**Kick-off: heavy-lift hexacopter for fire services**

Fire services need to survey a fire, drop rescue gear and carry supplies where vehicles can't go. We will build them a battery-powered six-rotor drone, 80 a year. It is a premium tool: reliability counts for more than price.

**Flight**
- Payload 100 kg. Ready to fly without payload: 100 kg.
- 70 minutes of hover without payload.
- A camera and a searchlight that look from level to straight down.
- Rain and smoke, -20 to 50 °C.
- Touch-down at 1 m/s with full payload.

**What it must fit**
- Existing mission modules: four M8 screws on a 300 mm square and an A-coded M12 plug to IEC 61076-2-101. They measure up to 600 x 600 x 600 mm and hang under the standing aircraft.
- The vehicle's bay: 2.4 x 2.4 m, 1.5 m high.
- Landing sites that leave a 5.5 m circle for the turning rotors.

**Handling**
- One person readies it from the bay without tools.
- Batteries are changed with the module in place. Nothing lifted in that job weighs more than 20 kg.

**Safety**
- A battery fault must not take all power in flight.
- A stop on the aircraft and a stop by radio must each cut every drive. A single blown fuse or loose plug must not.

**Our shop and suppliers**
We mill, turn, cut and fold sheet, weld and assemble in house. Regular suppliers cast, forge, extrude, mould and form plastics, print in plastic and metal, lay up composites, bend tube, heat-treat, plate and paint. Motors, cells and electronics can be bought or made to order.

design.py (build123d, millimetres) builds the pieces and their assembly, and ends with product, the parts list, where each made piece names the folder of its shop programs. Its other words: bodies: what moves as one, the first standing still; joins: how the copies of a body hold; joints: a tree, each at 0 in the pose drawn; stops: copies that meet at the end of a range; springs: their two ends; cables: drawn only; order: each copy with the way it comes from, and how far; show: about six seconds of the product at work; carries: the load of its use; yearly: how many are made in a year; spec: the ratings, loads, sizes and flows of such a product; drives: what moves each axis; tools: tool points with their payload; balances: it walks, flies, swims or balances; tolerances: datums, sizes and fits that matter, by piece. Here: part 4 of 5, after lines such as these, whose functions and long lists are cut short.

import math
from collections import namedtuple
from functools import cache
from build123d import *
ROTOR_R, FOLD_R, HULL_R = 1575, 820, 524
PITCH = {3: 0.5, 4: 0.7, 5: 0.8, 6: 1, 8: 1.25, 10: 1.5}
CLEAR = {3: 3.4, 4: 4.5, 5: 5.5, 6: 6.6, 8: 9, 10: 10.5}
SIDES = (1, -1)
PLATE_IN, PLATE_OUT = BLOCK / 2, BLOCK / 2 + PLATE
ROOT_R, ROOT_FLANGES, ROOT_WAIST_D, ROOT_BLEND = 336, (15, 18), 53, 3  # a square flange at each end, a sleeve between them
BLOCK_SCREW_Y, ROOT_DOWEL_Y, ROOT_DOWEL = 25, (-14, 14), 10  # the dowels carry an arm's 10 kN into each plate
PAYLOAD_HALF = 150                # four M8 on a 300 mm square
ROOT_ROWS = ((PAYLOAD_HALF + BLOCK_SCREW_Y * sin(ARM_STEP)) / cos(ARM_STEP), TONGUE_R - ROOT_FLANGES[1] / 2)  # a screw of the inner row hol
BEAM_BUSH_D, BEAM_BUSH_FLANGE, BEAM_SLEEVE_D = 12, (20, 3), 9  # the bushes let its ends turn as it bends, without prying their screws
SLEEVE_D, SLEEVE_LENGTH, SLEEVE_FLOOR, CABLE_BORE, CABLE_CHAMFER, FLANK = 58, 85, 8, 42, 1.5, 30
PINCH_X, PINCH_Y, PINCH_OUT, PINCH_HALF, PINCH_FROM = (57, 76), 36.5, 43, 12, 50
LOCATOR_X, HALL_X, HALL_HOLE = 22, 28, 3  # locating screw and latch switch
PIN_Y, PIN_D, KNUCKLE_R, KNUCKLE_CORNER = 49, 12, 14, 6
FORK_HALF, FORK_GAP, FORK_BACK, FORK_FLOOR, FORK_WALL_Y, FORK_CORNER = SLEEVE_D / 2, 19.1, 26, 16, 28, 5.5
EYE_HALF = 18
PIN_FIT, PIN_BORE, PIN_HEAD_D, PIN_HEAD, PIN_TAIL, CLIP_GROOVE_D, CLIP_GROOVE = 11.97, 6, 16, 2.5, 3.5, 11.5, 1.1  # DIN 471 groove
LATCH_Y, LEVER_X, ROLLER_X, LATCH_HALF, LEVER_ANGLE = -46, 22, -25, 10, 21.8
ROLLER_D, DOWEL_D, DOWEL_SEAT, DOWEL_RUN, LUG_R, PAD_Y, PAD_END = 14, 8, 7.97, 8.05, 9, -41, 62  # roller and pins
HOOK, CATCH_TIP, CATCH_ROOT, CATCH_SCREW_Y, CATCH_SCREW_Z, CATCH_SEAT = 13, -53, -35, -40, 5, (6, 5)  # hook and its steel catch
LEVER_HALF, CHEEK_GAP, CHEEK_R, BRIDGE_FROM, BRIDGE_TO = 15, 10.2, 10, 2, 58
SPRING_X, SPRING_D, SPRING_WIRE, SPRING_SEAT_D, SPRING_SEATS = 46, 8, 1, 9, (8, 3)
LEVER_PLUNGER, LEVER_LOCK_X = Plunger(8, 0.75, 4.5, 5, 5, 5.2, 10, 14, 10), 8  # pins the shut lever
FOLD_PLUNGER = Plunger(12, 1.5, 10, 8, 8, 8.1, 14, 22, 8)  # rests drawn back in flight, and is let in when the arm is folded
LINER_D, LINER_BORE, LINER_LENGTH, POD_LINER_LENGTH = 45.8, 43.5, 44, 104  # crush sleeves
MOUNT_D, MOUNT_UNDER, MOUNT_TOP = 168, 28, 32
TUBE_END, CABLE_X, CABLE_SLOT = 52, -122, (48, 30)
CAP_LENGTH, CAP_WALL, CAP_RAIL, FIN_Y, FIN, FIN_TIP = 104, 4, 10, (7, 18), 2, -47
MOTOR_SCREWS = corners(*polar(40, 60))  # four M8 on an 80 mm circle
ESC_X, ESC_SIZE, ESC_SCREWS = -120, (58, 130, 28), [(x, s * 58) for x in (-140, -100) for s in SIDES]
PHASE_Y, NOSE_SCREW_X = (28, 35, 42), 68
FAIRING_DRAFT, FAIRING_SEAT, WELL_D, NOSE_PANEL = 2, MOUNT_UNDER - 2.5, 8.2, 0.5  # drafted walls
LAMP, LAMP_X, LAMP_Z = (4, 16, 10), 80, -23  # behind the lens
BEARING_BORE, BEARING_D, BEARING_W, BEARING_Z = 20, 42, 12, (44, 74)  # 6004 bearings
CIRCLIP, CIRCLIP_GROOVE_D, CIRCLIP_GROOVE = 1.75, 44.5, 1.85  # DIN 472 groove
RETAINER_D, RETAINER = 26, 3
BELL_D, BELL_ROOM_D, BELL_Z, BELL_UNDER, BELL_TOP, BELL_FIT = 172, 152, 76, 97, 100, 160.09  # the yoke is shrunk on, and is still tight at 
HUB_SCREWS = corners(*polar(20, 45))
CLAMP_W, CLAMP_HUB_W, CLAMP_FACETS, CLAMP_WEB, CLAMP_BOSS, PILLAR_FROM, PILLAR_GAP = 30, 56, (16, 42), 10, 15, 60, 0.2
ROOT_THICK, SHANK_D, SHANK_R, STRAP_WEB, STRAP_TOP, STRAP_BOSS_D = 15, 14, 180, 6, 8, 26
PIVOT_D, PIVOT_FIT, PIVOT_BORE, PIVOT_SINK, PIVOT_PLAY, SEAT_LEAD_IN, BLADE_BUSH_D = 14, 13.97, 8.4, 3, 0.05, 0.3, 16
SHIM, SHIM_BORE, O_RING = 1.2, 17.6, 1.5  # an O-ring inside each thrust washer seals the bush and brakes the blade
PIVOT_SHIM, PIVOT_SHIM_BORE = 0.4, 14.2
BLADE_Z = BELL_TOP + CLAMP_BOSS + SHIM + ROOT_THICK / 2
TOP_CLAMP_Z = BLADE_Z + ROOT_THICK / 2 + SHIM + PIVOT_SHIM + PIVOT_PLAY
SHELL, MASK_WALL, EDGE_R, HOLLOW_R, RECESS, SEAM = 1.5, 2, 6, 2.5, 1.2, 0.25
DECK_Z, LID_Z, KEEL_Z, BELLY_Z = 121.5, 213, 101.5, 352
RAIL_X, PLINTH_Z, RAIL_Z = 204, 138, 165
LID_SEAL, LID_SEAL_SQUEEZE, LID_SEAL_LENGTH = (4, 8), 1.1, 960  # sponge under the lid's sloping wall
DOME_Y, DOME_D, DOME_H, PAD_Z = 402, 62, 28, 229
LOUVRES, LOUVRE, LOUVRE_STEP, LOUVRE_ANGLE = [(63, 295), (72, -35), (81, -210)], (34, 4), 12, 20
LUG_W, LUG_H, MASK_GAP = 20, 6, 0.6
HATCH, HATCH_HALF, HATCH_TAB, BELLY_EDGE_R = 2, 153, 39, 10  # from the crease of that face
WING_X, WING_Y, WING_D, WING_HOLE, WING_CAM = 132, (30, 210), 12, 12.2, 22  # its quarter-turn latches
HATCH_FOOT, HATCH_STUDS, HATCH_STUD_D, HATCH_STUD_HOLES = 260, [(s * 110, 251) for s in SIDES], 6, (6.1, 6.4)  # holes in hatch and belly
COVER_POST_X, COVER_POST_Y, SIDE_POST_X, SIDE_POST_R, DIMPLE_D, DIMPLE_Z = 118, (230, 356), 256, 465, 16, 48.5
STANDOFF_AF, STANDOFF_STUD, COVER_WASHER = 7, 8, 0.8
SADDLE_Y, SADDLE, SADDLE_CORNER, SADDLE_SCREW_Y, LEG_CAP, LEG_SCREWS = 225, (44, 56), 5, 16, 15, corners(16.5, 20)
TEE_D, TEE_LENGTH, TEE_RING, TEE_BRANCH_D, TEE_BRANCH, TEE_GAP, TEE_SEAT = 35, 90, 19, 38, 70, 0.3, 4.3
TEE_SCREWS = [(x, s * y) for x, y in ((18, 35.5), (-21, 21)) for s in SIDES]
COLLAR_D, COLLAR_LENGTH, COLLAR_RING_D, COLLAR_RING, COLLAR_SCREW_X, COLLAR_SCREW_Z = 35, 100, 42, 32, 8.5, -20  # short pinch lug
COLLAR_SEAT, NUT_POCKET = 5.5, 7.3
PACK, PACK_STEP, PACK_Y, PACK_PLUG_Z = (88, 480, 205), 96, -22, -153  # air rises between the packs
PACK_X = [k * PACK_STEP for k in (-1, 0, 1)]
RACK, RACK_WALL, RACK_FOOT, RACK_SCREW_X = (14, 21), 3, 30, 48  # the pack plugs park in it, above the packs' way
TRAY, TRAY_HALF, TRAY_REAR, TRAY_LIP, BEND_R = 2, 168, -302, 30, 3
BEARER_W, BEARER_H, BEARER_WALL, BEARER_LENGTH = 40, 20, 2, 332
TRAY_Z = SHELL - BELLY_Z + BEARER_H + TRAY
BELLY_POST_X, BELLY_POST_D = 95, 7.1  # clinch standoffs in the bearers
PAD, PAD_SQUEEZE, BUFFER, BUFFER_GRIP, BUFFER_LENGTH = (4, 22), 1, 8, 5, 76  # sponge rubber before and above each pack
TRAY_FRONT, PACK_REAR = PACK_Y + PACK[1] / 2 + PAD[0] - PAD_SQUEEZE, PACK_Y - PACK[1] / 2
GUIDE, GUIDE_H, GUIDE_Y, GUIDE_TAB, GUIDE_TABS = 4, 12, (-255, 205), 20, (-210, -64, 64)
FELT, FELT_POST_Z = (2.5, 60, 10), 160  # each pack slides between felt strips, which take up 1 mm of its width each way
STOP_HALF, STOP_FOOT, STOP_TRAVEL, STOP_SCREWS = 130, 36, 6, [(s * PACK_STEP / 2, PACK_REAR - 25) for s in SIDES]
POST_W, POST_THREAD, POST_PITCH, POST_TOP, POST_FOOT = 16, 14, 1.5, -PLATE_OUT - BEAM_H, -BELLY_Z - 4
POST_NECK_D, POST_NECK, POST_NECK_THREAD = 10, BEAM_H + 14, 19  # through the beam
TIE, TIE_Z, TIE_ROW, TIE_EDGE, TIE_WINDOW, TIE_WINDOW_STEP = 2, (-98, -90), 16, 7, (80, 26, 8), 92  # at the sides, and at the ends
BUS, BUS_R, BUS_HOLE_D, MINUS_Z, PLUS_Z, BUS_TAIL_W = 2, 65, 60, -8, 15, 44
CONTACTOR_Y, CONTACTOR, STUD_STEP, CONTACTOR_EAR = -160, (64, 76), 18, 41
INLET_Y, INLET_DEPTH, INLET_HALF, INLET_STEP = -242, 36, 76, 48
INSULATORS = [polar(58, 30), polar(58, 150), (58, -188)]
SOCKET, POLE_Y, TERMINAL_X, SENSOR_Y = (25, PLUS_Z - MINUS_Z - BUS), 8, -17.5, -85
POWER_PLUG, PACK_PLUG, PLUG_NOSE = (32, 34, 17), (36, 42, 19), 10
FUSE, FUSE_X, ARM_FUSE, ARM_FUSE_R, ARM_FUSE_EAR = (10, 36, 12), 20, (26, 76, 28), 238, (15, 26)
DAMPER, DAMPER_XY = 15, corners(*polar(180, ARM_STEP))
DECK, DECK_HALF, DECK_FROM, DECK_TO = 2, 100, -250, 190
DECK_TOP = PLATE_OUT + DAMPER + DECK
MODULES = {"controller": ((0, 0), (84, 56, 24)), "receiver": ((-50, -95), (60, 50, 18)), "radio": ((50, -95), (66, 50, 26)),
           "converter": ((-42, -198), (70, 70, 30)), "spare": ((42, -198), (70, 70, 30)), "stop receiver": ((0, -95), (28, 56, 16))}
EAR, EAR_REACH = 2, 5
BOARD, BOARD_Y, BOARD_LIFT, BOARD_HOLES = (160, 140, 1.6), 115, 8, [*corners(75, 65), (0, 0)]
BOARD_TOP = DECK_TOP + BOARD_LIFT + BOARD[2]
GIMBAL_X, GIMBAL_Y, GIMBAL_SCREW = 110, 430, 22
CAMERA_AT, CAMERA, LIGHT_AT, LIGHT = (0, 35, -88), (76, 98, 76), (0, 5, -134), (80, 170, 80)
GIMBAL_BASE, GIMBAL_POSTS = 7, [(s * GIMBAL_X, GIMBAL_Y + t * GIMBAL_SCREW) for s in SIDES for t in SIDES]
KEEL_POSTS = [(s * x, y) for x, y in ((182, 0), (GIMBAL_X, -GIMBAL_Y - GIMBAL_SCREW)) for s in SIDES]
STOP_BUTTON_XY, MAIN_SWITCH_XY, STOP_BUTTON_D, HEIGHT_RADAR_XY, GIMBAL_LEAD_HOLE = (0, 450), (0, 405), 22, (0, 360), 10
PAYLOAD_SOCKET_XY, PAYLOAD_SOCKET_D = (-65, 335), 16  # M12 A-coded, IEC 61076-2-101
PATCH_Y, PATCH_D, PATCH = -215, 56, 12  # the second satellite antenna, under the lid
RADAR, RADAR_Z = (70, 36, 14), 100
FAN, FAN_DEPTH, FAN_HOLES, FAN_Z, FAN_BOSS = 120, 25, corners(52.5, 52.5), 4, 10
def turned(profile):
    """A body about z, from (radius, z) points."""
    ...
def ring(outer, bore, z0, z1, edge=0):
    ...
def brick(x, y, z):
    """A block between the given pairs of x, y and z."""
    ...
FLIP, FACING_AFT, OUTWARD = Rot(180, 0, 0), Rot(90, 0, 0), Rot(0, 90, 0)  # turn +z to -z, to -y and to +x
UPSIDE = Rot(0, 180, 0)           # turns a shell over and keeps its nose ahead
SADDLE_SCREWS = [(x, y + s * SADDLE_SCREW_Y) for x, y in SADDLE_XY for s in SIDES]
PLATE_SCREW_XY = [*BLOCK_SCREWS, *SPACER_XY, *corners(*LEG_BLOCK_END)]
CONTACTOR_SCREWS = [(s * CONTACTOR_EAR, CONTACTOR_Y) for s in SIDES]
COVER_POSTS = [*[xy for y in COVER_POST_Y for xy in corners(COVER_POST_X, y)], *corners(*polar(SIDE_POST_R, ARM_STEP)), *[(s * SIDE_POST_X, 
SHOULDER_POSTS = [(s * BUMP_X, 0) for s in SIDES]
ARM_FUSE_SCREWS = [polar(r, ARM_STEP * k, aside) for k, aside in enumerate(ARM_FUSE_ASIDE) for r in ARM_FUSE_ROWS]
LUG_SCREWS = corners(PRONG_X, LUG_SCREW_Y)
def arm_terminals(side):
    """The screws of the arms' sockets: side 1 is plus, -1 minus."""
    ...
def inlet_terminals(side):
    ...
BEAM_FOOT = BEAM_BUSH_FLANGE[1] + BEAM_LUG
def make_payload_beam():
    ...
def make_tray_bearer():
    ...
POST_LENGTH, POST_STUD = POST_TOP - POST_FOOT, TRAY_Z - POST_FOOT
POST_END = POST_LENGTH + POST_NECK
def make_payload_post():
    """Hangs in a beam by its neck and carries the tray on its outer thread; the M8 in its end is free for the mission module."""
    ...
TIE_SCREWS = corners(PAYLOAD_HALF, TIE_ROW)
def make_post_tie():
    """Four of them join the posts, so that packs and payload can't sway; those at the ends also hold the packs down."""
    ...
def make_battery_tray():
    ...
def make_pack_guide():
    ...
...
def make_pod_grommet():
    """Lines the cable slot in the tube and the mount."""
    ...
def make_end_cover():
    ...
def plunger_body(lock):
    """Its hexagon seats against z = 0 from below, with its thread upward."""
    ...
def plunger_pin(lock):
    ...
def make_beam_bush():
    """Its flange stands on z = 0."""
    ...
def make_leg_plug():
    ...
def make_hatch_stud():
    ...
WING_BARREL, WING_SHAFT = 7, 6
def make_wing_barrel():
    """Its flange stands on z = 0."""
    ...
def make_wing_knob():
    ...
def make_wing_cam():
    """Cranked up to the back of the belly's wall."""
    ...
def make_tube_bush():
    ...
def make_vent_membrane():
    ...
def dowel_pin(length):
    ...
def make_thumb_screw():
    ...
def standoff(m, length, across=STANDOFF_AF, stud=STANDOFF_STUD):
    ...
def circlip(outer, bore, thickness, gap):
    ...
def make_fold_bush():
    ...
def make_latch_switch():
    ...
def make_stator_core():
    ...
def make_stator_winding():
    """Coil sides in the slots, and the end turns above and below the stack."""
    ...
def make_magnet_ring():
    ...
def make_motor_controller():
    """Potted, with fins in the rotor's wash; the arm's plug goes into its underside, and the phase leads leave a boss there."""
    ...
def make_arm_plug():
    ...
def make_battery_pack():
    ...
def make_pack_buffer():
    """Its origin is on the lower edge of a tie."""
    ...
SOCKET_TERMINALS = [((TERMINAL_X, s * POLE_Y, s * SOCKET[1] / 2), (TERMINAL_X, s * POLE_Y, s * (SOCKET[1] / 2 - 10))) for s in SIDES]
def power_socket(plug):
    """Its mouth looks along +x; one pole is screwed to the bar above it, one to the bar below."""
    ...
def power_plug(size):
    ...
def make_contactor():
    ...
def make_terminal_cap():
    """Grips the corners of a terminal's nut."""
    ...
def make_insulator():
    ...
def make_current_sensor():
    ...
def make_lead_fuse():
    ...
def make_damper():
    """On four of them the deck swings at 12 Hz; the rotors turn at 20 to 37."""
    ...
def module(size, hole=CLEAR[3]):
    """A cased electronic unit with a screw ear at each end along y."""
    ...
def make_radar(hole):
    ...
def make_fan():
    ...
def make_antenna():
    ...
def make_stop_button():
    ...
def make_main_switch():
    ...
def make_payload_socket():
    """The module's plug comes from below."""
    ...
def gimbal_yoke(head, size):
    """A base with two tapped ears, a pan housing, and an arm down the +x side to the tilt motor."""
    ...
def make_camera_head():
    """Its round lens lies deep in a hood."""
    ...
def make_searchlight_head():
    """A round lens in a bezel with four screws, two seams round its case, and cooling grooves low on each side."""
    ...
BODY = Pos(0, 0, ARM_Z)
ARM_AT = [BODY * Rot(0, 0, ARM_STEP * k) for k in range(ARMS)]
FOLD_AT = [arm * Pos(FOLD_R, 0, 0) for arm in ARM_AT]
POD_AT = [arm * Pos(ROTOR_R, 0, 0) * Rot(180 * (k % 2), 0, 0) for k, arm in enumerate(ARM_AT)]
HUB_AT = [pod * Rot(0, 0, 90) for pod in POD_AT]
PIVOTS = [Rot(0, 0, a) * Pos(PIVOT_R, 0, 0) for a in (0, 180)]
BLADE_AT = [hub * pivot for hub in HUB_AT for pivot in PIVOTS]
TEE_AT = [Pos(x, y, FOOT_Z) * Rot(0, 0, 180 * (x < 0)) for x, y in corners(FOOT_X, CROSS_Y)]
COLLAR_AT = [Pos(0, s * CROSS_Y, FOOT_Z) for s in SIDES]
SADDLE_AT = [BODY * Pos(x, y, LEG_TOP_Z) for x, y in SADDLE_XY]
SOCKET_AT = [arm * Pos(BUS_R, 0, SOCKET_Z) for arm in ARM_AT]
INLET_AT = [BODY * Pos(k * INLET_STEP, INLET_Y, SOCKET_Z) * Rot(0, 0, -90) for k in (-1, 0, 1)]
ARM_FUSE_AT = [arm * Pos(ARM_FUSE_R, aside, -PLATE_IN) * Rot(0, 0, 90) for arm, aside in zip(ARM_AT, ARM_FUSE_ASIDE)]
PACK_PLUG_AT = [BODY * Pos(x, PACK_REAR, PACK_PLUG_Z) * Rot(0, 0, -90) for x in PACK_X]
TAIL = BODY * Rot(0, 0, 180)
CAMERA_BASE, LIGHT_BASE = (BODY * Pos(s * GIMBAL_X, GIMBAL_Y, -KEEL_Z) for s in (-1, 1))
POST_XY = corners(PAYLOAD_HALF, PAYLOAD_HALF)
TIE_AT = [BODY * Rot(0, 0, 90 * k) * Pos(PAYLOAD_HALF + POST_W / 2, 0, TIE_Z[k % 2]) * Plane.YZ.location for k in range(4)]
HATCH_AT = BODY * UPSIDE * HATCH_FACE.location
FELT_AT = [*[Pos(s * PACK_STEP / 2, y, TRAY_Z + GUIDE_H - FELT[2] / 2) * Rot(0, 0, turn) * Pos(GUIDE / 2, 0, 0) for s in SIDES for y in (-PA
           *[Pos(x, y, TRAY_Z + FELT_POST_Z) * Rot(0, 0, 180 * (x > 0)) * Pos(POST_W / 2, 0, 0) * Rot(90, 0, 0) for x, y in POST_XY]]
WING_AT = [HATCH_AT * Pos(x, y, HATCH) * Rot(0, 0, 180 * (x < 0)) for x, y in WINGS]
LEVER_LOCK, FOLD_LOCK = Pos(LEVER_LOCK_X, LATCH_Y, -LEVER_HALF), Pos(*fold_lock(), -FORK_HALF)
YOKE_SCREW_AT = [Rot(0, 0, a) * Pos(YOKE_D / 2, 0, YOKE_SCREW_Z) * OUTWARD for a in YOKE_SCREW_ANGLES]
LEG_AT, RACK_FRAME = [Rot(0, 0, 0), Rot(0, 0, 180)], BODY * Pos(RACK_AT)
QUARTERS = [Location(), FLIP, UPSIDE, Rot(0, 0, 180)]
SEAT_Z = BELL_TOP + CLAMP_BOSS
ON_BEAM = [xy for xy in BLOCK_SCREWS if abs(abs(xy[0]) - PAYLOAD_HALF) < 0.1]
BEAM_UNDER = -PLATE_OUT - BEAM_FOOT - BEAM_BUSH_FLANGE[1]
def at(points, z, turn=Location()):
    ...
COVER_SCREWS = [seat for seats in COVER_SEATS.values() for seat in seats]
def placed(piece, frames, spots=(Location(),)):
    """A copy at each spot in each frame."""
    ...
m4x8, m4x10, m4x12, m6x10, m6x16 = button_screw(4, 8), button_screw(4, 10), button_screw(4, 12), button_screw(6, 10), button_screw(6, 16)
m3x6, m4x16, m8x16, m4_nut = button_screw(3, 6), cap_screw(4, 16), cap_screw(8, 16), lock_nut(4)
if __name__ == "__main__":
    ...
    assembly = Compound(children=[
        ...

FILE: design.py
        *placed(make_tube_bush(), ARM_AT, [Pos(ROOT_R, 0, 0) * OUTWARD]),  # Tube bush
        *placed(m4x8, ARM_AT, [Pos(ROOT_ROWS[1], PLATE_IN, 0) * Rot(-90, 0, 0)]),  # Root locating screw
        *placed(m6x16, BODY, at(PLATE_SCREW_XY, PLATE_OUT)),  # Upper plate screw
        *placed(m6x16, BODY, at([xy for xy in PLATE_SCREW_XY if xy not in ON_BEAM], -PLATE_OUT, FLIP)),  # Lower plate screw
        *placed(make_payload_beam(), BODY, at([(s * PAYLOAD_HALF, 0) for s in SIDES], -PLATE_OUT, Rot(0, 0, 90) * FLIP)),  # Payload beam
        *placed(make_beam_bush(), BODY, [*at(ON_BEAM, -PLATE_OUT - BEAM_BUSH_FLANGE[1]), *at(ON_BEAM, -PLATE_OUT - BEAM_FOOT, FLIP)]),  # Beam bush
        *placed(ring(BEAM_SLEEVE_D, 6.4, 0, -PLATE_OUT - BEAM_UNDER), BODY, at(ON_BEAM, BEAM_UNDER)),  # Beam sleeve
        *placed(ring(18, 6.4, 0, 1.6), BODY, at(ON_BEAM, BEAM_UNDER, FLIP)),  # Beam washer
        *placed(cap_screw(6, 30), BODY, at(ON_BEAM, BEAM_UNDER - 1.6, FLIP)),  # Beam screw
        *placed(make_payload_post(), BODY, at(POST_XY, POST_FOOT)),  # Payload post
        *placed(lock_nut(POST_NECK_D), BODY, at(POST_XY, -PLATE_OUT)),  # Post nut
        *placed(make_post_tie(), TIE_AT),  # Post tie
        *placed(m6x10, TIE_AT, at(TIE_SCREWS, TIE)),  # Tie screw
        *placed(make_pack_buffer(), BODY, at([(x, s * (PAYLOAD_HALF + (POST_W + TIE) / 2)) for s in SIDES for x in PACK_X], TIE_Z[1] - TIE_ROW - TIE_EDGE)),  # Pack buffer
        *placed(make_battery_tray(), BODY * Pos(0, 0, TRAY_Z - TRAY)),  # Battery tray
        *placed(make_pack_guide(), BODY, [Pos(s * PACK_STEP / 2 - GUIDE / 2, 0, TRAY_Z) * Plane.YZ.location for s in SIDES]),  # Pack guide
        *placed(brick((-BUFFER_LENGTH / 2, BUFFER_LENGTH / 2), (-PAD[0], 0), (0, PAD[1])), BODY, at([(x, TRAY_FRONT) for x in PACK_X], TRAY_Z + TRAY + BEND_R)),  # Pack pad
        *placed(Box(*FELT, align=(Align.MIN, Align.CENTER, Align.CENTER)), BODY, FELT_AT),  # Pack felt
        *placed(make_tray_bearer(), BODY, at([(0, s * PAYLOAD_HALF) for s in SIDES], TRAY_Z - TRAY, FLIP)),  # Tray bearer
        *placed(ring(BELLY_POST_D, 4, 0, BEARER_H), BODY, at(BELLY_POSTS, TRAY_Z - TRAY, FLIP)),  # Belly standoff
        *placed(hexagon(21, 0, 7, POST_THREAD), BODY, at(POST_XY, TRAY_Z - TRAY - BEARER_WALL, FLIP)),  # Tray nut
        *placed(make_battery_pack(), BODY, at([(x, PACK_Y) for x in PACK_X], TRAY_Z)),  # Battery pack
        *placed(make_pack_stop(), BODY * Pos(0, PACK_REAR, TRAY_Z)),  # Pack stop
        *placed(make_thumb_screw(), BODY, at(STOP_SCREWS, TRAY_Z + TRAY)),  # Thumb screw
        *placed(clinch_nut(5), BODY, at(STOP_SCREWS, TRAY_Z - TRAY, FLIP)),  # Clinch nut
        *placed(make_fixed_half(), FOLD_AT),  # Fixed hinge half
        *placed(make_moving_half(), FOLD_AT),  # Moving hinge half
        *placed(make_cable_guide(), FOLD_AT, [Rot(0, 90 * way, 0) for way in (-1, 1)]),  # Cable guide
        *placed(make_fold_liner(), FOLD_AT, [Pos(x, 0, 0) * OUTWARD for x in (-SLEEVE_LENGTH, SLEEVE_LENGTH - LINER_LENGTH)]),  # Fold crush sleeve
        *placed(cap_screw(5, 20), FOLD_AT, at([(way * x, PINCH_Y) for way in (-1, 1) for x in PINCH_X], PINCH_HALF)),  # Pinch screw
        *placed(button_screw(4, 6), FOLD_AT, at([(-LOCATOR_X, 0), (LOCATOR_X, 0)], SLEEVE_D / 2)),  # Fold locating screw
        *placed(make_fold_bush(), FOLD_AT, [turn * Pos(0, s * PIN_Y, EYE_HALF) for s, turn in ((1, Location()), (-1, FLIP))]),  # Fold bush
        *placed(make_fold_pin(), FOLD_AT, [Pos(0, PIN_Y, FORK_HALF)]),  # Fold pin
        *placed(circlip(15.5, CLIP_GROOVE_D, 1, 3.3), FOLD_AT, [Pos(0, PIN_Y, FORK_HALF - PIN_GRIP - 1.05)]),  # Pin circlip
        *placed(make_latch_catch(), FOLD_AT),  # Latch catch
        *placed(make_catch_shim(), FOLD_AT, [Plane.YZ.offset(CATCH_BACK).location]),  # Catch shim
        *placed(cap_screw(3, 12), FOLD_AT, [Pos(-CATCH_SEAT[1], y, z) * OUTWARD for y, z in CATCH_SCREWS]),  # Catch screw
        *placed(make_latch_lever(), FOLD_AT),  # Latch lever
        *placed(make_latch_roller(), FOLD_AT, [Pos(ROLLER_X, LATCH_Y, -LATCH_HALF)]),  # Latch roller
        *placed(dowel_pin(2 * LEVER_HALF), FOLD_AT, at(LEVER_PINS, -LEVER_HALF)),  # Lever pin
        *placed(make_latch_spring(), FOLD_AT, [Pos(SPRING_X, PAD_Y + SPRING_SEATS[0], 0) * FACING_AFT]),  # Latch spring
        *placed(make_latch_switch(), FOLD_AT, [Pos(-HALL_X, -FLANK, 0)]),  # Latch switch
        *placed(plunger_body(LEVER_PLUNGER), FOLD_AT, [LEVER_LOCK]),  # Lever plunger body
        *placed(plunger_pin(LEVER_PLUNGER), FOLD_AT, [LEVER_LOCK]),  # Lever plunger pin
        *placed(plunger_body(FOLD_PLUNGER), FOLD_AT, [FOLD_LOCK]),  # Fold plunger body
        *placed(plunger_pin(FOLD_PLUNGER), FOLD_AT, [FOLD_LOCK * Pos(0, 0, -FOLD_PLUNGER.stroke)]),  # Fold plunger pin
        *placed(make_outer_tube(), POD_AT, [Pos(OUTER_TUBE_R - ROTOR_R, 0, 0)]),  # Outer tube
        *placed(make_pod_liner(), POD_AT, [Pos(TUBE_END - POD_LINER_LENGTH, 0, 0) * OUTWARD]),  # Pod crush sleeve
        *placed(make_motor_mount(), POD_AT),  # Motor mount
        *placed(make_clamp_cap(), POD_AT),  # Clamp cap
        *placed(cap_screw(6, 20), POD_AT, at(CAP_SCREWS, -CAP_RAIL, FLIP)),  # Cap screw
        *placed(m4x8, POD_AT, at([(0, 0)], CAP_CROWN, FLIP)),  # Pod locating screw
        *placed(make_pod_grommet(), POD_AT, [Pos(CABLE_X, 0, 0)]),  # Pod grommet
        *placed(make_pod_fairing(), POD_AT),  # Pod fairing
        *placed(make_pod_lens(), POD_AT),  # Pod lens
        *placed(Box(*LAMP, align=(Align.MAX, Align.CENTER, Align.CENTER)), POD_AT, [Pos(LAMP_X, 0, LAMP_Z)]),  # Arm light
        *placed(cap_screw(4, 12), POD_AT, at(ESC_SCREWS, FAIRING_SEAT, FLIP)),  # Controller screw
        *placed(m4x8, POD_AT, at([(NOSE_SCREW_X, 0)], FAIRING_SEAT, FLIP)),  # Fairing screw
        *placed(make_motor_controller(), POD_AT),  # Motor controller
        *placed(make_arm_plug(), POD_AT),  # Arm plug
        *placed(make_stator_carrier(), POD_AT),  # Stator carrier
        *placed(m8x16, POD_AT, at(MOTOR_SCREWS, MOUNT_UNDER, FLIP)),  # Motor screw
        *placed(make_stator_core(), POD_AT),  # Motor stator
        *placed(make_stator_winding(), POD_AT),  # Motor winding
        *placed(ring(BEARING_D, 27.1, 0, BEARING_W, 0.3), POD_AT, [Pos(0, 0, z) for z in BEARING_Z]),  # Bearing outer ring
        *placed(ring(27, BEARING_BORE, 0, BEARING_W, 0.3), POD_AT, [Pos(0, 0, z) for z in BEARING_Z]),  # Bearing inner ring

        *placed(make_outer_spacer(), POD_AT, [Pos(0, 0, BEARING_Z[0] + BEARING_W)]),  # Outer spacer
        *placed(make_inner_spacer(), POD_AT, [Pos(0, 0, BEARING_Z[0] + BEARING_W)]),  # Inner spacer
        *placed(circlip(CIRCLIP_GROOVE_D, 36.3, CIRCLIP, 7.1), POD_AT, [Pos(0, 0, BEARING_Z[0] - CIRCLIP)]),  # Bearing circlip
        *placed(make_end_cover(), POD_AT, [Pos(0, 0, CARRIER_FOOT)]),  # Bearing cover
        *placed(make_motor_shaft(), HUB_AT),  # Motor shaft
        *placed(make_shaft_retainer(), POD_AT, [Pos(0, 0, BEARING_Z[0] - RETAINER)]),  # Shaft retainer
        *placed(m8x16, POD_AT, at([(0, 0)], BEARING_Z[0] - RETAINER, FLIP)),  # Shaft screw
        *placed(make_rotor_yoke(), HUB_AT),  # Rotor yoke
        *placed(make_magnet_ring(), HUB_AT),  # Motor magnets
        *placed(make_rotor_bell(), HUB_AT),  # Rotor bell
        *placed(m3x6, HUB_AT, YOKE_SCREW_AT),  # Yoke screw
        *placed(make_lower_clamp(), HUB_AT, [Pos(0, 0, BELL_TOP)]),  # Lower blade clamp
        *placed(cap_screw(6, 20), HUB_AT, at(HUB_SCREWS, BELL_TOP + CLAMP_WEB)),  # Hub screw
        *placed(make_upper_clamp(), HUB_AT, [Pos(0, 0, TOP_CLAMP_Z)]),  # Upper blade clamp
        *placed(make_pivot_sleeve(), BLADE_AT, [Pos(0, 0, SEAT_Z - PIVOT_SINK)]),  # Pivot sleeve
        *placed(ring(CLAMP_W, SHIM_BORE, 0, SHIM), BLADE_AT, [Pos(0, 0, SEAT_Z + k * (SHIM + ROOT_THICK)) for k in (0, 1)]),  # Thrust washer
        *placed(make_o_ring(), BLADE_AT, [Pos(0, 0, BLADE_Z - s * (ROOT_THICK + SHIM) / 2) for s in SIDES]),  # Pivot seal
        *placed(make_pivot_shim(), BLADE_AT, [Pos(0, 0, TOP_CLAMP_Z - PIVOT_SHIM)]),  # Pivot shim
        *placed(ring(BLADE_BUSH_D, PIVOT_D, -ROOT_THICK / 2, ROOT_THICK / 2), BLADE_AT, [Pos(0, 0, BLADE_Z)]),  # Blade bush
        *placed(button_screw(8, 40), BLADE_AT, [Pos(0, 0, TOP_CLAMP_Z + STRAP_TOP)]),  # Pivot screw
        *placed(make_upper_blade(), HUB_AT[0::2], [pivot * Pos(0, 0, BLADE_Z) for pivot in PIVOTS]),  # Upper propeller blade
        *placed(make_lower_blade(), HUB_AT[1::2], [pivot * Pos(0, 0, BLADE_Z) for pivot in PIVOTS]),  # Lower propeller blade
        *placed(make_landing_frame(), LEG_AT),  # Landing frame
        *placed(make_leg_plug(), LEG_AT, [Plane(end, z_dir=(0, s, 0)).location for s, end in zip(SIDES, (LEG_PATH[0], LEG_PATH[-1]))]),  # Leg plug
        *placed(make_leg_saddle(), SADDLE_AT),  # Leg saddle
        *placed(cap_screw(6, 80), BODY, at(SADDLE_SCREWS, PLATE_OUT)),  # Saddle screw
        *placed(make_leg_cap(), SADDLE_AT, [FLIP]),  # Leg cap
        *placed(cap_screw(5, 25), SADDLE_AT, at(LEG_SCREWS, -LEG_CAP, FLIP)),  # Leg screw
        *placed(cap_screw(6, 40), SADDLE_AT, at([(0, 0)], -LEG_CAP, FLIP)),  # Leg cross bolt
        *placed(make_tee_half(), TEE_AT, [Location(), FLIP]),  # Tee half
        *placed(m4x16, TEE_AT, at(TEE_SCREWS, TEE_SEAT)),  # Tee screw
        *placed(m4_nut, TEE_AT, at(TEE_SCREWS, -TEE_SEAT, FLIP * Rot(0, 0, 30))),  # Tee nut
        *placed(make_cross_tube(), COLLAR_AT, [Pos(-CROSS_LENGTH / 2, 0, 0)]),  # Cross tube
        *placed(make_tube_collar(), COLLAR_AT),  # Tube collar
        *placed(m4x16, COLLAR_AT, [Pos(s * COLLAR_SCREW_X, -COLLAR_SEAT, COLLAR_SCREW_Z) * FACING_AFT for s in SIDES]),  # Collar screw
        *placed(m4_nut, COLLAR_AT, [Pos(s * COLLAR_SCREW_X, COLLAR_SEAT, COLLAR_SCREW_Z) * Rot(-90, 0, 0) for s in SIDES]),  # Collar nut
        *placed(make_contactor(), BODY * Pos(0, CONTACTOR_Y, -PLATE_IN)),  # Contactor
        *placed(m4x12, BODY, at(CONTACTOR_SCREWS, 4 - PLATE_IN)),  # Contactor screw
        *placed(m4_nut, BODY, at(CONTACTOR_SCREWS, -PLATE_OUT, FLIP)),  # Contactor nut
        *placed(module(ARM_FUSE, CLEAR[4]), ARM_FUSE_AT),  # Arm fuse
        *placed(m4x8, BODY, at(ARM_FUSE_SCREWS, EAR - PLATE_IN)),  # Fuse screw
        *placed(clinch_nut(4), BODY, at(ARM_FUSE_SCREWS, -PLATE_OUT, FLIP)),  # Fuse nut
        *placed(m4_nut, BODY, at([*KEEL_POSTS, *SHOULDER_POSTS], -PLATE_IN)),  # Keel nut
        *placed(m4_nut, BODY, at([*COVER_POSTS, *SHOULDER_POSTS, *DAMPER_XY], PLATE_IN, FLIP)),  # Frame nut
        *placed(clinch_nut(4), BODY, at(LUG_SCREWS, PLATE_IN, FLIP)),  # Lug nut
        *placed(lock_nut(8), BODY, at([(0, CONTACTOR_Y + s * STUD_STEP) for s in SIDES], PLUS_Z + BUS)),  # Terminal nut
        *placed(make_terminal_cap(), BODY, at([(0, CONTACTOR_Y + s * STUD_STEP) for s in SIDES], PLUS_Z + BUS + 1)),  # Terminal cap
        *placed(make_insulator(), BODY, at(INSULATORS, -PLATE_IN)),  # Insulator
        *placed(m6x10, BODY, [*at(INSULATORS, MINUS_Z + BUS), *at(INSULATORS, -PLATE_OUT, FLIP)]),  # Insulator screw
        *placed(make_minus_bar(), BODY * Pos(0, 0, MINUS_Z)),  # Minus busbar
        *placed(make_plus_bar(), BODY * Pos(0, 0, PLUS_Z)),  # Plus busbar
        *placed(make_inlet_bar(), BODY * Pos(0, 0, PLUS_Z)),  # Inlet busbar
        *placed(make_current_sensor(), BODY * Pos(0, SENSOR_Y, PLUS_Z + BUS)),  # Current sensor
        *placed(make_lead_fuse(), BODY, at([(s * FUSE_X, INLET_Y) for s in SIDES], PLUS_Z + BUS)),  # Lead fuse
        *placed(power_socket(POWER_PLUG), SOCKET_AT),  # Power socket
        *placed(power_socket(PACK_PLUG), INLET_AT),  # Inlet socket
        *placed(m6x10, BODY, at([*arm_terminals(1), *inlet_terminals(1)], PLUS_Z + BUS)),  # Plus screw
        *placed(m6x10, BODY, at([*arm_terminals(-1), *inlet_terminals(-1)], MINUS_Z, FLIP)),  # Minus screw
        *placed(power_plug(POWER_PLUG), SOCKET_AT),  # Power plug
        *placed(power_plug(PACK_PLUG), [*INLET_AT, *PACK_PLUG_AT]),  # Pack plug
        *placed(make_plug_rack(), RACK_FRAME),  # Plug rack
        *placed(m4x12, RACK_FRAME, at(RACK_SCREWS, -SHELL, FLIP)),  # Rack screw
        *placed(m4_nut, RACK_FRAME, at(RACK_SCREWS, RACK_WALL)),  # Rack nut
        *placed(make_damper(), BODY, at(DAMPER_XY, PLATE_OUT)),  # Deck damper
        *placed(make_avionics_deck(), BODY * Pos(0, 0, DECK_TOP - DECK)),  # Avionics deck
        *placed(clinch_nut(3), BODY, at([*MODULE_SCREWS, *BOARD_POSTS], DECK_TOP - DECK, FLIP)),  # Deck nut
        *placed(button_screw(4, 6), BODY, at(DAMPER_XY, DECK_TOP)),  # Deck screw
        *placed(module(MODULES["controller"][1]), BODY, at([MODULES["controller"][0]], DECK_TOP)),  # Flight controller
        *placed(module(MODULES["receiver"][1]), BODY, at([MODULES["receiver"][0]], DECK_TOP)),  # RTK receiver
        *placed(module(MODULES["radio"][1]), BODY, at([MODULES["radio"][0]], DECK_TOP)),  # Radio link
        *placed(module(MODULES["stop receiver"][1]), BODY, at([MODULES["stop receiver"][0]], DECK_TOP)),  # Stop receiver
        *placed(module(MODULES["converter"][1]), BODY, at([MODULES["converter"][0], MODULES["spare"][0]], DECK_TOP)),  # Converter
        *placed(m3x6, BODY, [*at(MODULE_SCREWS, DECK_TOP + EAR), *at(BOARD_POSTS, BOARD_TOP)]),  # Module screw
        *placed(standoff(3, BOARD_LIFT, 5.5, 6), BODY, at(BOARD_POSTS, DECK_TOP)),  # Board standoff
        *placed(make_hub_board(), BODY * Pos(0, BOARD_Y, DECK_TOP + BOARD_LIFT)),  # Hub board
        *placed(standoff(4, KEEL_Z - SHELL - PLATE_OUT), BODY, [*at(KEEL_POSTS, -PLATE_OUT, FLIP), *at(GIMBAL_POSTS, SHELL - KEEL_Z)]),  # Keel standoff
        *placed(standoff(4, BUMP_Z - SHELL - PLATE_OUT), BODY, at(SHOULDER_POSTS, -PLATE_OUT, FLIP)),  # Bump standoff
        *placed(m4x10, BODY, at(GIMBAL_POSTS, -PLATE_IN)),  # Gimbal screw
        *placed(standoff(4, DECK_Z - SHELL - PLATE_OUT), BODY, at(COVER_POSTS, PLATE_OUT)),  # Shell standoff
        *placed(standoff(4, DIMPLE_Z - SHELL - PLATE_OUT), BODY, at(SHOULDER_POSTS, PLATE_OUT)),  # Shoulder standoff
        *placed(standoff(4, LID_Z - SHELL - DECK_Z), BODY, at(LID_SCREWS, DECK_Z)),  # Lid standoff
        *placed(make_lower_shell(), BODY * UPSIDE),  # Lower shell
        *placed(make_right_shell(), BODY),  # Right shell
        *placed(make_left_shell(), BODY),  # Left shell
        *placed(make_side_seal(), BODY, QUARTERS),  # Side seal
        *placed(make_end_seal(), BODY, QUARTERS),  # End seal
        *placed(make_lid_seal(), [BODY, TAIL], [Pos(0, 0, DECK_Z)]),  # Lid seal
        *placed(make_side_strip(), BODY, at([(s * RAIL_X, 0) for s in SIDES], RAIL_Z, Rot(0, 0, 90))),  # Side strip
        *placed(make_spine_lid(), BODY),  # Spine lid
        *placed(make_vent_membrane(), BODY, at([(s * x, y) for x, y in LOUVRES for s in SIDES], LID_Z - RECESS - SHELL)),  # Vent membrane
        *placed(make_nose(), BODY),  # Nose
        *placed(make_nose_filter(), BODY * NOSE_INSIDE.location),  # Nose filter
        *placed(make_tail_frame(), TAIL),  # Tail frame
        *placed(make_tail_grille(), TAIL),  # Tail grille
        *placed(make_tail_filter(), TAIL * Pos(0, GRILLE_Y, FAN_Z) * FACING_AFT),  # Tail filter
        *placed(make_belly_housing(), BODY * UPSIDE),  # Belly housing
        *placed(make_belly_filter(), BODY * Pos(0, 0, SHELL - BELLY_Z)),  # Belly filter
        *placed(make_battery_hatch(), HATCH_AT),  # Battery hatch
        *placed(make_hatch_stud(), HATCH_AT, at(HATCH_STUDS, HATCH)),  # Hatch stud
        *placed(make_wing_barrel(), WING_AT),  # Hatch latch barrel
        *placed(hexagon(15, -HATCH - 3, -HATCH, WING_D), WING_AT),  # Hatch latch nut
        *placed(make_wing_knob(), WING_AT),  # Hatch latch knob
        *placed(make_wing_cam(), WING_AT),  # Hatch latch cam
        *placed(ring(9, 4.3, 0, COVER_WASHER), BODY, COVER_SCREWS),  # Cover washer
        *placed(m4x10, BODY, [seat * Pos(0, 0, COVER_WASHER) for seat in COVER_SCREWS]),  # Cover screw
        *placed(m4x12, BODY, [*at(LUG_SCREWS, PLATE_OUT + LUG_H), *at(HEIGHT_RADAR_SCREWS, -KEEL_Z, FLIP)]),  # Fitting screw
        *placed(make_fan(), TAIL * Pos(0, GRILLE_Y - FAN_BOSS, FAN_Z) * FACING_AFT),  # Cooling fan
        *placed(ring(5, 4, -8, 0), TAIL, [Pos(x, GRILLE_Y - FAN_BOSS, FAN_Z + z) * FACING_AFT for x, z in FAN_HOLES]),  # Fan insert
        *placed(cap_screw(4, 30), TAIL, [Pos(x, GRILLE_Y - FAN_BOSS - FAN_DEPTH, FAN_Z + z) * FACING_AFT for x, z in FAN_HOLES]),  # Fan screw
        *placed(make_radar(CLEAR[3]), BODY * Pos(0, RADAR_Y, RADAR_Z) * FACING_AFT * Rot(0, 0, 90)),  # Obstacle radar
        *placed(make_tapping_screw(), BODY, [Pos(s * RADAR_SCREW_X, RADAR_Y - EAR, RADAR_Z) * FACING_AFT for s in SIDES]),  # Radar screw
        *placed(make_radar(CLEAR[4]), BODY, at([HEIGHT_RADAR_XY], SHELL - KEEL_Z, Rot(0, 0, 90))),  # Height radar
        *placed(m4_nut, BODY, at(HEIGHT_RADAR_SCREWS, SHELL - KEEL_Z + EAR)),  # Radar nut
        *placed(make_stop_button(), BODY, at([STOP_BUTTON_XY], -KEEL_Z)),  # Stop button
        *placed(make_main_switch(), BODY, at([MAIN_SWITCH_XY], -KEEL_Z)),  # Main switch
        *placed(hexagon(27, 0, 4, STOP_BUTTON_D), BODY, at([STOP_BUTTON_XY, MAIN_SWITCH_XY], SHELL - KEEL_Z)),  # Button nut
        *placed(make_payload_socket(), BODY, at([PAYLOAD_SOCKET_XY], -KEEL_Z)),  # Payload socket
        *placed(hexagon(19, 0, 3, PAYLOAD_SOCKET_D), BODY, at([PAYLOAD_SOCKET_XY], SHELL - KEEL_Z)),  # Socket nut
        *placed(make_antenna(), BODY * Pos(0, DOME_Y, PAD_Z)),  # GNSS antenna
        *placed(hexagon(17, 0, 4, 12), BODY, at([(0, DOME_Y)], PAD_Z - SHELL, FLIP)),  # Antenna nut
        *placed(turned([(0, 0), (PATCH_D / 2, 0), (PATCH_D / 2, 2 - PATCH), (PATCH_D / 2 - 2, -PATCH), (0, -PATCH)]), BODY * Pos(0, PATCH_Y, LID_Z - SHELL)),  # Heading antenna
        *placed(gimbal_yoke(CAMERA_AT, CAMERA), CAMERA_BASE),  # Camera gimbal
        *placed(make_camera_head(), CAMERA_BASE * Pos(CAMERA_AT)),  # Camera head
        *placed(gimbal_yoke(LIGHT_AT, LIGHT), LIGHT_BASE),  # Searchlight gimbal
        *placed(make_searchlight_head(), LIGHT_BASE * Pos(LIGHT_AT)),  # Searchlight head
    ])


# ================================================================ the product
def copies(name, count, first=1):
    return [f"{name}-{n}" for n in range(first, first + count)]


def on_arm(k, name, each=1):
    """The copies of a piece that belong to arm k."""
    return copies(name, each, k * each + 1)


def point(frame, *xyz):
    return [round(v, 3) for v in (frame * Pos(*xyz)).position]


def heading(frame, *xyz):
    return [round(v, 6) for v in (frame * Pos(*xyz)).position - frame.position]


def put(names, way=None, travel=60, **more):
    return {"put": [names] if isinstance(names, str) else names, **({"from": list(way), "travel": travel} if way else {}), **more}


def built_aside(name, steps, way, travel):
    return [{"group": name, "steps": steps}, put("@" + name, way, travel)]


def made(name, material, finish, **more):
    return {name: {"folder": name.lower().replace(" ", "_"), "material": material, "finish": finish, **more}}


def bought(names, what, material=None, finish=None, grams=None, **more):
    entry = {"bought": what, "material": material, "finish": finish, "grams": grams, **more}
    return {name: {key: value for key, value in entry.items() if value is not None} for name in names.split(", ")}


def locked(names, screw):
    """Screws in tapped holes lock by a nylon patch."""
    return bought(names, f"{screw} nylon patch")


def thread(m, start, end, male=False, pitch=None):
    return {"male": male, "d": m, "pitch": pitch or PITCH[m], "from": list(start), "to": list(end)}


def bought_standoff(name, m, length, grams, stud=STANDOFF_STUD):
    threads = [thread(m, (0, 0, 0), (0, 0, -stud), True), thread(m, (0, 0, length), (0, 0, length - min(12, length - 1.5)))]
    return bought(name, f"hexagon standoff M{m} x {length:g}, male and female", "aluminium, anodised", BLACK, grams, threads=threads)


def bought_plunger(name, lock, grams, kind=""):
    what = f"index plunger M{lock.m} x {lock.pitch} x {lock.threaded}{kind}, hardened pin {lock.pin}, stroke {lock.stroke}, spring return 5 to 15 N"
    return {**bought(f"{name} body", what, "stainless steel 303", "steel", grams[0], threads=[thread(lock.m, (0, 0, 0), (0, 0, lock.threaded), True, lock.pitch)]),
            **bought(f"{name} pin", what, "stainless steel 420, with a nylon knob", "black plastic", grams[1])}


STRONG, PLAIN, BENT = "aluminium 7075-T6", "aluminium 6061-T6", "aluminium 5052-H32"
BLACK, GRAPHITE, SILVER = "#222225 anodised", "#3a3a3e anodised", "#9c9aa0 anodised"
LIGHT_GREY, DARK_GREY, INSULATED = "#a9a6ae paint", "#3a3a3e paint", "#e8620c paint"
CARBON, CARBON_LOOK, STAINLESS = "carbon fibre epoxy", "#18181a plastic", "stainless steel A2"
MOTOR = "frameless outer-rotor brushless motor 152 x 30, 36 slots, 42 poles, N42SH magnets, 45 KV, 24 N m, 11 kW peak, sensorless"
CAMERA_UNIT = "gimbal camera, zoom and thermal, Ethernet, 12 V 12 W, brushless tilt motor with encoder"
LIGHT_UNIT = "gimbal searchlight, 12 V 30 W, brushless tilt motor with encoder"
BEARING = "sealed deep-groove ball bearing 6004-2RS, 20 x 42 x 12"
WING_LATCH = "quarter-turn wing latch, M12 x 1 barrel, grip 3.5, cam 22, with detent and stops"
ARM_TUBE = "roll-wrapped carbon fibre tube 50 x 46 with a glass outer ply, ground to h8"  # the glass keeps the carbon from the aluminium
GIMBAL_THREADS = [thread(4, (0, s * GIMBAL_SCREW, 0), (0, s * GIMBAL_SCREW, -GIMBAL_BASE)) for s in SIDES]

PIECES = {
    **made("Lower plate", STRONG, BLACK), **made("Upper plate", STRONG, BLACK), **made("Shear web", STRONG, BLACK), **made("Plate spacer", PLAIN, "aluminium"),
    **made("Leg block", STRONG, BLACK), **made("Root block", PLAIN, BLACK), **made("Root cuff", "ASA", "#222225 plastic"), **made("Payload beam", STRONG, BLACK),
    **made("Payload post", PLAIN, "aluminium", threads=[thread(POST_THREAD, (0, 0, 0), (0, 0, POST_STUD - 2.5), True, POST_PITCH),
                                                        thread(POST_NECK_D, (0, 0, POST_END), (0, 0, POST_END - POST_NECK_THREAD), True)]),
    **made("Post tie", STRONG, BLACK), **made("Tray bearer", PLAIN, BLACK), **made("Battery tray", BENT, BLACK), **made("Pack stop", BENT, BLACK), **made("Pack guide", "ASA", "#4e4d53 plastic"),
    **made("Fixed hinge half", STRONG, BLACK), **made("Moving hinge half", STRONG, BLACK), **made("Latch lever", STRONG, GRAPHITE),
    **made("Fold pin", "stainless steel 420", "steel"), **made("Latch roller", "stainless steel 420", "steel"), **made("Latch catch", "stainless steel 420", "steel"),
    **made("Catch shim", "stainless steel 304", "steel"), **made("Latch spring", "stainless steel 304", "steel"), **made("Fold crush sleeve", PLAIN, "aluminium"), **made("Pod crush sleeve", PLAIN, "aluminium"),
    **made("Motor mount", PLAIN, GRAPHITE), **made("Clamp cap", "aluminium 6063-T6", BLACK), **made("Pod fairing", "ASA", "#3a3a3e plastic"),
    **made("Stator carrier", PLAIN, BLACK), **made("Outer spacer", STRONG, "aluminium"), **made("Inner spacer", "stainless steel 303", "steel"),
    **made("Motor shaft", "alloy steel 42CrMo4", "steel"), **made("Shaft retainer", "stainless steel 303", "steel"),
    **made("Rotor yoke", "mild steel S235", DARK_GREY), **made("Rotor bell", PLAIN, GRAPHITE),
    **made("Lower blade clamp", STRONG, SILVER), **made("Upper blade clamp", STRONG, SILVER), **made("Pivot sleeve", "stainless steel 420", "steel"),
    **made("Landing frame", "alloy steel 42CrMo4", "#222225 paint"), **made("Leg saddle", PLAIN, BLACK), **made("Leg cap", PLAIN, BLACK),
    **made("Tee half", "PA6-GF30", "#8f8d94 plastic"), **made("Tube collar", "PA12", "#8f8d94 plastic"),
    **made("Minus busbar", "copper", INSULATED), **made("Plus busbar", "copper", INSULATED), **made("Inlet busbar", "copper", INSULATED),
    **made("Avionics deck", BENT, BLACK), **made("Hub board", "FR4", "green"),
    **made("Lower shell", "ASA", "#58575d plastic"), **made("Right shell", "ASA", "#58575d plastic"), **made("Left shell", "ASA", "#58575d plastic"),
    **made("Spine lid", "ASA", "#a9a6ae plastic"), **made("Belly housing", "ASA", "#4e4d53 plastic"), **made("Side strip", "ASA", "#f57c0a plastic"),
    **made("Nose", "PA12", LIGHT_GREY), **made("Tail frame", "PA12", LIGHT_GREY), **made("Tail grille", "PA12", DARK_GREY), **made("Battery hatch", "ASA", "#4e4d53 plastic"),
    **made("Nose filter", "foam", "black foam"), **made("Tail filter", "foam", "black foam"), **made("Belly filter", "foam", "black foam"),
    **made("Root crush sleeve", PLAIN, "aluminium", folder="fold_crush_sleeve"), **made("Pivot shim", "stainless steel 304", "steel"),
    **made("Pod lens", "PC", "#4a4a50 plastic"), **made("Plug rack", "PA12", "black plastic"),
    **bought("Inner tube", f"{ARM_TUBE}, cut to {INNER_TUBE_LENGTH} and drilled", CARBON, CARBON_LOOK, 215),
    **bought("Outer tube", f"{ARM_TUBE}, cut to {OUTER_TUBE_LENGTH} and drilled", CARBON, CARBON_LOOK, 370),
    **bought("Cross tube", f"roll-wrapped carbon fibre tube 28 x 25, cut to {CROSS_LENGTH} and drilled", CARBON, CARBON_LOOK, 214),
    **bought("Tube bush", "open rubber bush for a 46 mm bore, 40 mm inside", "rubber EPDM", "black rubber", 5),
    **bought("Upper propeller blade", "folding propeller blade 62 x 22 inch, anticlockwise, carbon over foam, solid root", CARBON, "#86848b paint", 290),
    **bought("Lower propeller blade", "folding propeller blade 62 x 22 inch, clockwise, carbon over foam, solid root", CARBON, "#86848b paint", 290),
    **bought("Motor stator", MOTOR, "laminated silicon steel", "steel", 1050), **bought("Motor winding", MOTOR, "copper, coated", "copper", 480),
    **bought("Motor magnets", MOTOR, "neodymium magnets in a cage", "nickel", 200),
    **bought("Motor controller", "field-oriented motor controller, 18S 80 V, 120 A, 250 A peak, isolated PWM and CAN, light outlet, keyed socket, potted", "aluminium case, potted board", GRAPHITE, 480,
             threads=[thread(4, (x, y, MOUNT_TOP), (x, y, MOUNT_TOP + 10)) for x, y in ESC_SCREWS]),
    **bought("Bearing outer ring", BEARING, "bearing steel 100Cr6", "steel", 45), **bought("Bearing inner ring", BEARING, "bearing steel 100Cr6", "steel", 24),
    **bought("Bearing cover", "bearing end cover 42 x 7", "rubber NBR on a steel shell", "black rubber", 9),
    **bought("Cable guide", "open bush for a 42 mm hole, 35 mm inside, rounded mouths", "nylon PA66", "black plastic", 4),
    **bought("Pod grommet", "oval cable grommet 48 x 30 x 16", "rubber EPDM", "black rubber", 3.5),
    **bought_plunger("Lever plunger", LEVER_PLUNGER, (3, 4)), **bought_plunger("Fold plunger", FOLD_PLUNGER, (8, 13), " with rest position"),
    **bought("Arm plug", "keyed power plug, 2 poles of 150 A, 250 A peak, and 4 signal contacts, sealed, latching", "gold-plated copper in PA66", "black plastic", 14),
    **bought("Arm light", "potted LED module 16 x 10, red, green and flashing white, 5 V 0.5 W, on a plug-in lead", "epoxy", "white plastic", 1.5),
    **bought("Leg plug", "ribbed tube plug for 22 x 1 tube", "LDPE", "black plastic", 2),
    **bought("Beam bush", "flanged bush 9 x 12 x 6.5, flange 20 x 3", "polyurethane rubber 90 Shore A", "black rubber", 1.1), **bought("Beam sleeve", "spacer sleeve 6.4 x 9 x 14", STAINLESS, "steel", 3.5),
    **bought("Bearing circlip", "bore circlip DIN 472 42 x 1.75, groove 44.5 x 1.85", "spring steel", "blackened spring steel", 5.4, flexible=True),
    **bought("Pin circlip", "shaft circlip DIN 471 12 x 1, groove 11.5 x 1.1", "spring steel", "blackened spring steel", 0.5, flexible=True),
    **bought("Fold bush", "flanged composite bush 12 x 14 x 12, flange 20", "mild steel strip with sintered bronze and PTFE lining", "tin-plated steel", 4.9),
    **bought("Lever pin", f"hardened dowel pin {DOWEL_D} m6 x {2 * LEVER_HALF}, ISO 8734 type C", "hardened stainless steel 420", "steel", 11.6),
    **bought("Root dowel", f"ISO2338 {DOWEL_D}x{ROOT_DOWEL}"),
    **bought("Latch switch", "sealed Hall proximity switch with bias magnet, 5 V, open drain", "PBT", "black plastic", 4),
    **bought("Thrust washer", "acetal thrust washer 17.6 x 30 x 1.2", "acetal (POM)", "black plastic", 0.8), **bought("Pivot seal", "ORING 14x1.5"),

    **bought("Blade bush", "composite bush 14 x 16 x 15", "stainless steel strip with sintered bronze and PTFE lining", "steel", 5.3), **bought("Pivot screw", "ISO7380 M8x40 thread lock"),
    **locked("Upper plate screw, Lower plate screw", "ISO7380 M6x16"), **locked("Beam screw", "ISO4762 M6x30"), **locked("Saddle screw", "ISO4762 M6x80 class 10.9"), **locked("Insulator screw, Tie screw, Plus screw, Minus screw", "ISO7380 M6x10"),
    **locked("Root locating screw, Pod locating screw, Fairing screw, Fuse screw", "ISO7380 M4x8"), **locked("Fold locating screw, Deck screw", "ISO7380 M4x6"),
    **locked("Cover screw, Gimbal screw", "ISO7380 M4x10"), **locked("Fitting screw", "ISO7380 M4x12"), **locked("Module screw", "ISO7380 M3x6"), **bought("Yoke screw", "ISO7380 M3x6 thread lock"),
    **locked("Motor screw", "ISO4762 M8x16"), **bought("Shaft screw", "ISO4762 M8x16 thread lock"), **bought("Catch screw", "ISO4762 M3x12 thread lock"),
    **locked("Cap screw, Hub screw", "ISO4762 M6x20"), **locked("Pinch screw", "ISO4762 M5x20"), **locked("Leg screw", "ISO4762 M5x25"), **locked("Leg cross bolt", "ISO4762 M6x40"),
    **locked("Fan screw", "ISO4762 M4x30"), **locked("Controller screw", "ISO4762 M4x12"), **bought("Tee screw, Collar screw", "ISO4762 M4x16"), **bought("Contactor screw, Rack screw", "ISO7380 M4x12"),
    **bought("Radar screw", "TAPPING 2.9x9.5"), **bought("Fan insert", "INSERT M4x8"), **bought("Clinch nut", "CLINCH M5"), **bought("Lug nut, Fuse nut", "CLINCH M4"), **bought("Deck nut", "CLINCH M3"),
    **bought("Terminal nut", "ISO10511 M8"), **bought("Post nut", "ISO10511 M10"), **bought("Tee nut, Collar nut, Radar nut, Frame nut, Keel nut, Contactor nut, Rack nut", "ISO10511 M4"),
    **bought("Cover washer", "ISO7089 M4"), **bought("Belly standoff", f"STANDOFF M4x{BEARER_H}"),
    **bought("Tray nut", "thin hexagon nut M14 x 1.5, DIN 439, thread lock", STAINLESS, "steel", 13, threads=[thread(POST_THREAD, (0, 0, 0), (0, 0, 7), pitch=POST_PITCH)]),
    **bought("Beam washer", "large washer ISO 7093 6.4 x 18 x 1.6", STAINLESS, "steel", 2.8),
    **bought("Thumb screw", "knurled thumb screw DIN 464 M5 x 8, nylon patch", STAINLESS, "steel", 15, threads=[thread(5, (0, 0, 0), (0, 0, -8), True)]),
    **bought_standoff("Keel standoff", 4, KEEL_Z - SHELL - PLATE_OUT, 7), **bought_standoff("Shell standoff", 4, DECK_Z - SHELL - PLATE_OUT, 9),
    **bought_standoff("Bump standoff", 4, BUMP_Z - SHELL - PLATE_OUT, 4), **bought_standoff("Shoulder standoff", 4, DIMPLE_Z - SHELL - PLATE_OUT, 1.3),
    **bought_standoff("Lid standoff", 4, LID_Z - SHELL - DECK_Z, 10), **bought_standoff("Board standoff", 3, BOARD_LIFT, 0.6, 6),
    **bought("Battery pack", "lithium battery pack 18S 66.6 V 56 Ah, 6C, 10C peak, sealed IP67, with handle, protection board with CAN, thermistor and 400 A fuse of 20 kA breaking",
             "lithium pouch cells in an aluminium case", BLACK, 15000),
    **bought("Pack buffer", f"sponge edge buffer for 2 mm sheet, cut to {BUFFER_LENGTH}", "rubber EPDM sponge", "black rubber", 3.4),
    **bought("Pack pad", f"self-adhesive sponge strip 22 x 4, cut to {BUFFER_LENGTH}", "rubber EPDM sponge", "black rubber", 1.1),
    **bought("Pack felt", f"self-adhesive felt strip {FELT[2]} x {FELT[0]}, cut to {FELT[1]}", "polyester felt", "black felt", 0.4),
    **bought("Lid seal", f"self-adhesive sponge strip {LID_SEAL[0]} x {LID_SEAL[1]}, cut to {LID_SEAL_LENGTH}", "rubber EPDM sponge", "black rubber", 5),
    **bought("Side seal", "T-section seal 10 x 3.3, cut to length", "rubber EPDM", "black rubber", 10), **bought("End seal", "T-section seal 10 x 3.3, cut to length", "rubber EPDM", "black rubber", 3),
    **bought("Hatch latch barrel", WING_LATCH, "PA6-GF30", "black plastic", 1.2, threads=[thread(WING_D, (0, 0, 0), (0, 0, -WING_BARREL), True, 1)]),
    **bought("Hatch latch nut", WING_LATCH, "PA6-GF30", "black plastic", 0.4, threads=[thread(WING_D, (0, 0, -HATCH), (0, 0, -HATCH - 3), pitch=1)]),
    **bought("Hatch stud", "solid plastic rivet 6 x 6, head 10", "ABS", "black plastic", 0.3), **bought("Hatch latch knob", WING_LATCH, "PA6-GF30", "black plastic", 2), **bought("Hatch latch cam", WING_LATCH, STAINLESS, "steel", 4.5),
    **bought("Contactor", "sealed normally open DC contactor 120 V 500 A with precharge and auxiliary contact, 12 V coil with economiser, 2 W held, M8 studs", "PBT, copper", "black plastic", 430,
             threads=[thread(8, (0, s * STUD_STEP, PLUS_Z + PLATE_IN), (0, s * STUD_STEP, PLUS_Z + PLATE_IN + 14), True) for s in SIDES]),
    **bought("Terminal cap", "insulating cap for an M8 nut", "silicone rubber", "red rubber", 1.6),
    **bought("Arm fuse", "sealed holder with sand-filled bolt-down fuse 20 x 68, 250 V DC 125 A, 20 kA breaking", "PBT, ceramic, copper", "black plastic", 65),
    **bought("Insulator", "busbar standoff insulator 24 mm, M6", "glass-filled polyester", "red plastic", 14,
             threads=[thread(6, (0, 0, 0), (0, 0, 9)), thread(6, (0, 0, MINUS_Z + PLATE_IN), (0, 0, MINUS_Z + PLATE_IN - 9))]),
    **bought("Current sensor", "coreless Hall busbar current sensor 800 A, CAN", "PBT", "black plastic", 12),
    **bought("Lead fuse", "sealed holder with sand-filled ceramic fuse 6.3 x 32, 250 V DC 5 A, 20 kA breaking, solder tab", "PA66, copper", "black plastic", 9),
    **bought("Power socket", "keyed anti-spark power socket, 2 poles, 180 A, 350 A peak, M6 terminals", "gold-plated copper in PA66", "#e8b400 plastic", 24, threads=[thread(6, *ends) for ends in SOCKET_TERMINALS]),
    **bought("Power plug", "keyed anti-spark power plug, 2 poles, 180 A, 350 A peak, latching", "gold-plated copper in PA66", "#e8b400 plastic", 26),
    **bought("Inlet socket", "keyed anti-spark power socket, 2 poles, 250 A, 600 A peak, M6 terminals", "gold-plated copper in PA66", "#e8b400 plastic", 33, threads=[thread(6, *ends) for ends in SOCKET_TERMINALS]),
    **bought("Pack plug", "keyed anti-spark power plug, 2 poles, 250 A, 600 A peak, and 4 signal contacts, latching", "gold-plated copper in PA66", "#e8b400 plastic", 39),
    **bought("Deck damper", "silicone gel mount 12 x 15 M4, stud 10 mm and tapped hole, 2 N/mm, for 0.3 to 0.5 kg", "steel plates on silicone gel", "black", 4,
             threads=[thread(4, (0, 0, 0), (0, 0, -10), True), thread(4, (0, 0, DAMPER), (0, 0, DAMPER - 5))]),
    **bought("Flight controller", "flight controller, three inertial units, barometer, six PWM outputs, CAN, two supply inlets 5 V 4 W, sealed IP67", "aluminium case", GRAPHITE, 120),
    **bought("RTK receiver", "RTK satellite receiver with heading from two antennas, CAN, 12 V 2 W, sealed IP67", "aluminium case", BLACK, 60),
    **bought("Radio link", "command and video radio with inside antennas, Ethernet and serial, 12 V 8 W, sealed IP67", "plastic case", "black plastic", 110),
    **bought("Stop receiver", "radio stop receiver with inside antenna, two channels, each with its own 12 V 0.5 W inlet and NC relay contact, sealed IP67", "plastic case", "black plastic", 32),
    **bought("Converter", "potted DC converter 40-90 V to 12 V 10 A, fused input, remote on and off", "aluminium case", "aluminium", 220),
    **bought("Cooling fan", "axial fan 120 x 120 x 25, 12 V 3.6 W, 135 m3/h", "pbt, glass-filled", "black plastic", 172),
    **bought("Vent membrane", "self-adhesive vent membrane 42 x 66, water-repellent", "PTFE on polyester fleece", "black plastic", 0.6),
    **bought("Obstacle radar", "77 GHz obstacle radar, CAN, 12 V 2 W", "plastic case", "black plastic", 60),
    **bought("Height radar", "24 GHz height radar, CAN, 12 V 2 W", "plastic case", "black plastic", 60),
    **bought("Stop button", "latching stop push button 22 mm, 2 NC with positive opening, 24 V 3 A, IP65", "PA66", "black plastic", 35, threads=[thread(STOP_BUTTON_D, (0, 0, 0), (0, 0, 16), True, 1)]),
    **bought("Main switch", "latching push switch 22 mm, 2 NO, 24 V 3 A, IP67", "PA66", "black plastic", 20, threads=[thread(STOP_BUTTON_D, (0, 0, 0), (0, 0, 16), True, 1)]),
    **bought("Payload socket", "sealed panel socket M12 A-coded, 5 contacts, 60 V 4 A, mounting thread M16 x 1.5", "brass, nickel-plated", "nickel", 21, threads=[thread(PAYLOAD_SOCKET_D, (0, 0, 0), (0, 0, 15), True, 1.5)]),
    **bought("Socket nut", "panel nut M16 x 1.5", "brass, nickel-plated", "nickel", 2.8, threads=[thread(PAYLOAD_SOCKET_D, (0, 0, 0), (0, 0, 3), pitch=1.5)]),
    **bought("Button nut", "panel nut M22 x 1", "brass, nickel-plated", "nickel", 8, threads=[thread(STOP_BUTTON_D, (0, 0, 0), (0, 0, 4), pitch=1)]),
    **bought("GNSS antenna", "dome GNSS antenna 62 mm with compass, M12 x 1 stud", "ASA radome", "black plastic", 70, threads=[thread(12, (0, 0, 0), (0, 0, -12), True, 1)]),
    **bought("Heading antenna", "self-adhesive GNSS patch antenna 56 mm with ground plane", "ASA radome", "black plastic", 40),
    **bought("Antenna nut", "panel nut M12 x 1", "brass, nickel-plated", "nickel", 4, threads=[thread(12, (0, 0, 0), (0, 0, 4), pitch=1)]),
    **bought("Camera gimbal", CAMERA_UNIT, "aluminium", BLACK, 180, threads=GIMBAL_THREADS), **bought("Camera head", CAMERA_UNIT, "aluminium", BLACK, 380),
    **bought("Searchlight gimbal", LIGHT_UNIT, "aluminium", BLACK, 200, threads=GIMBAL_THREADS), **bought("Searchlight head", LIGHT_UNIT, "aluminium", GRAPHITE, 560),
}

BODIES, JOINS, JOINTS, STOPS, SPRINGS, DRIVES, ROOT_STEPS, ARM_STEPS, BLADE_STEPS = {"frame": ["Lower plate-1"]}, [], [], [], [], [], [], [], []
ROTOR_RPM = 2200                  # at peak thrust, 1.8 times the weight with the full payload
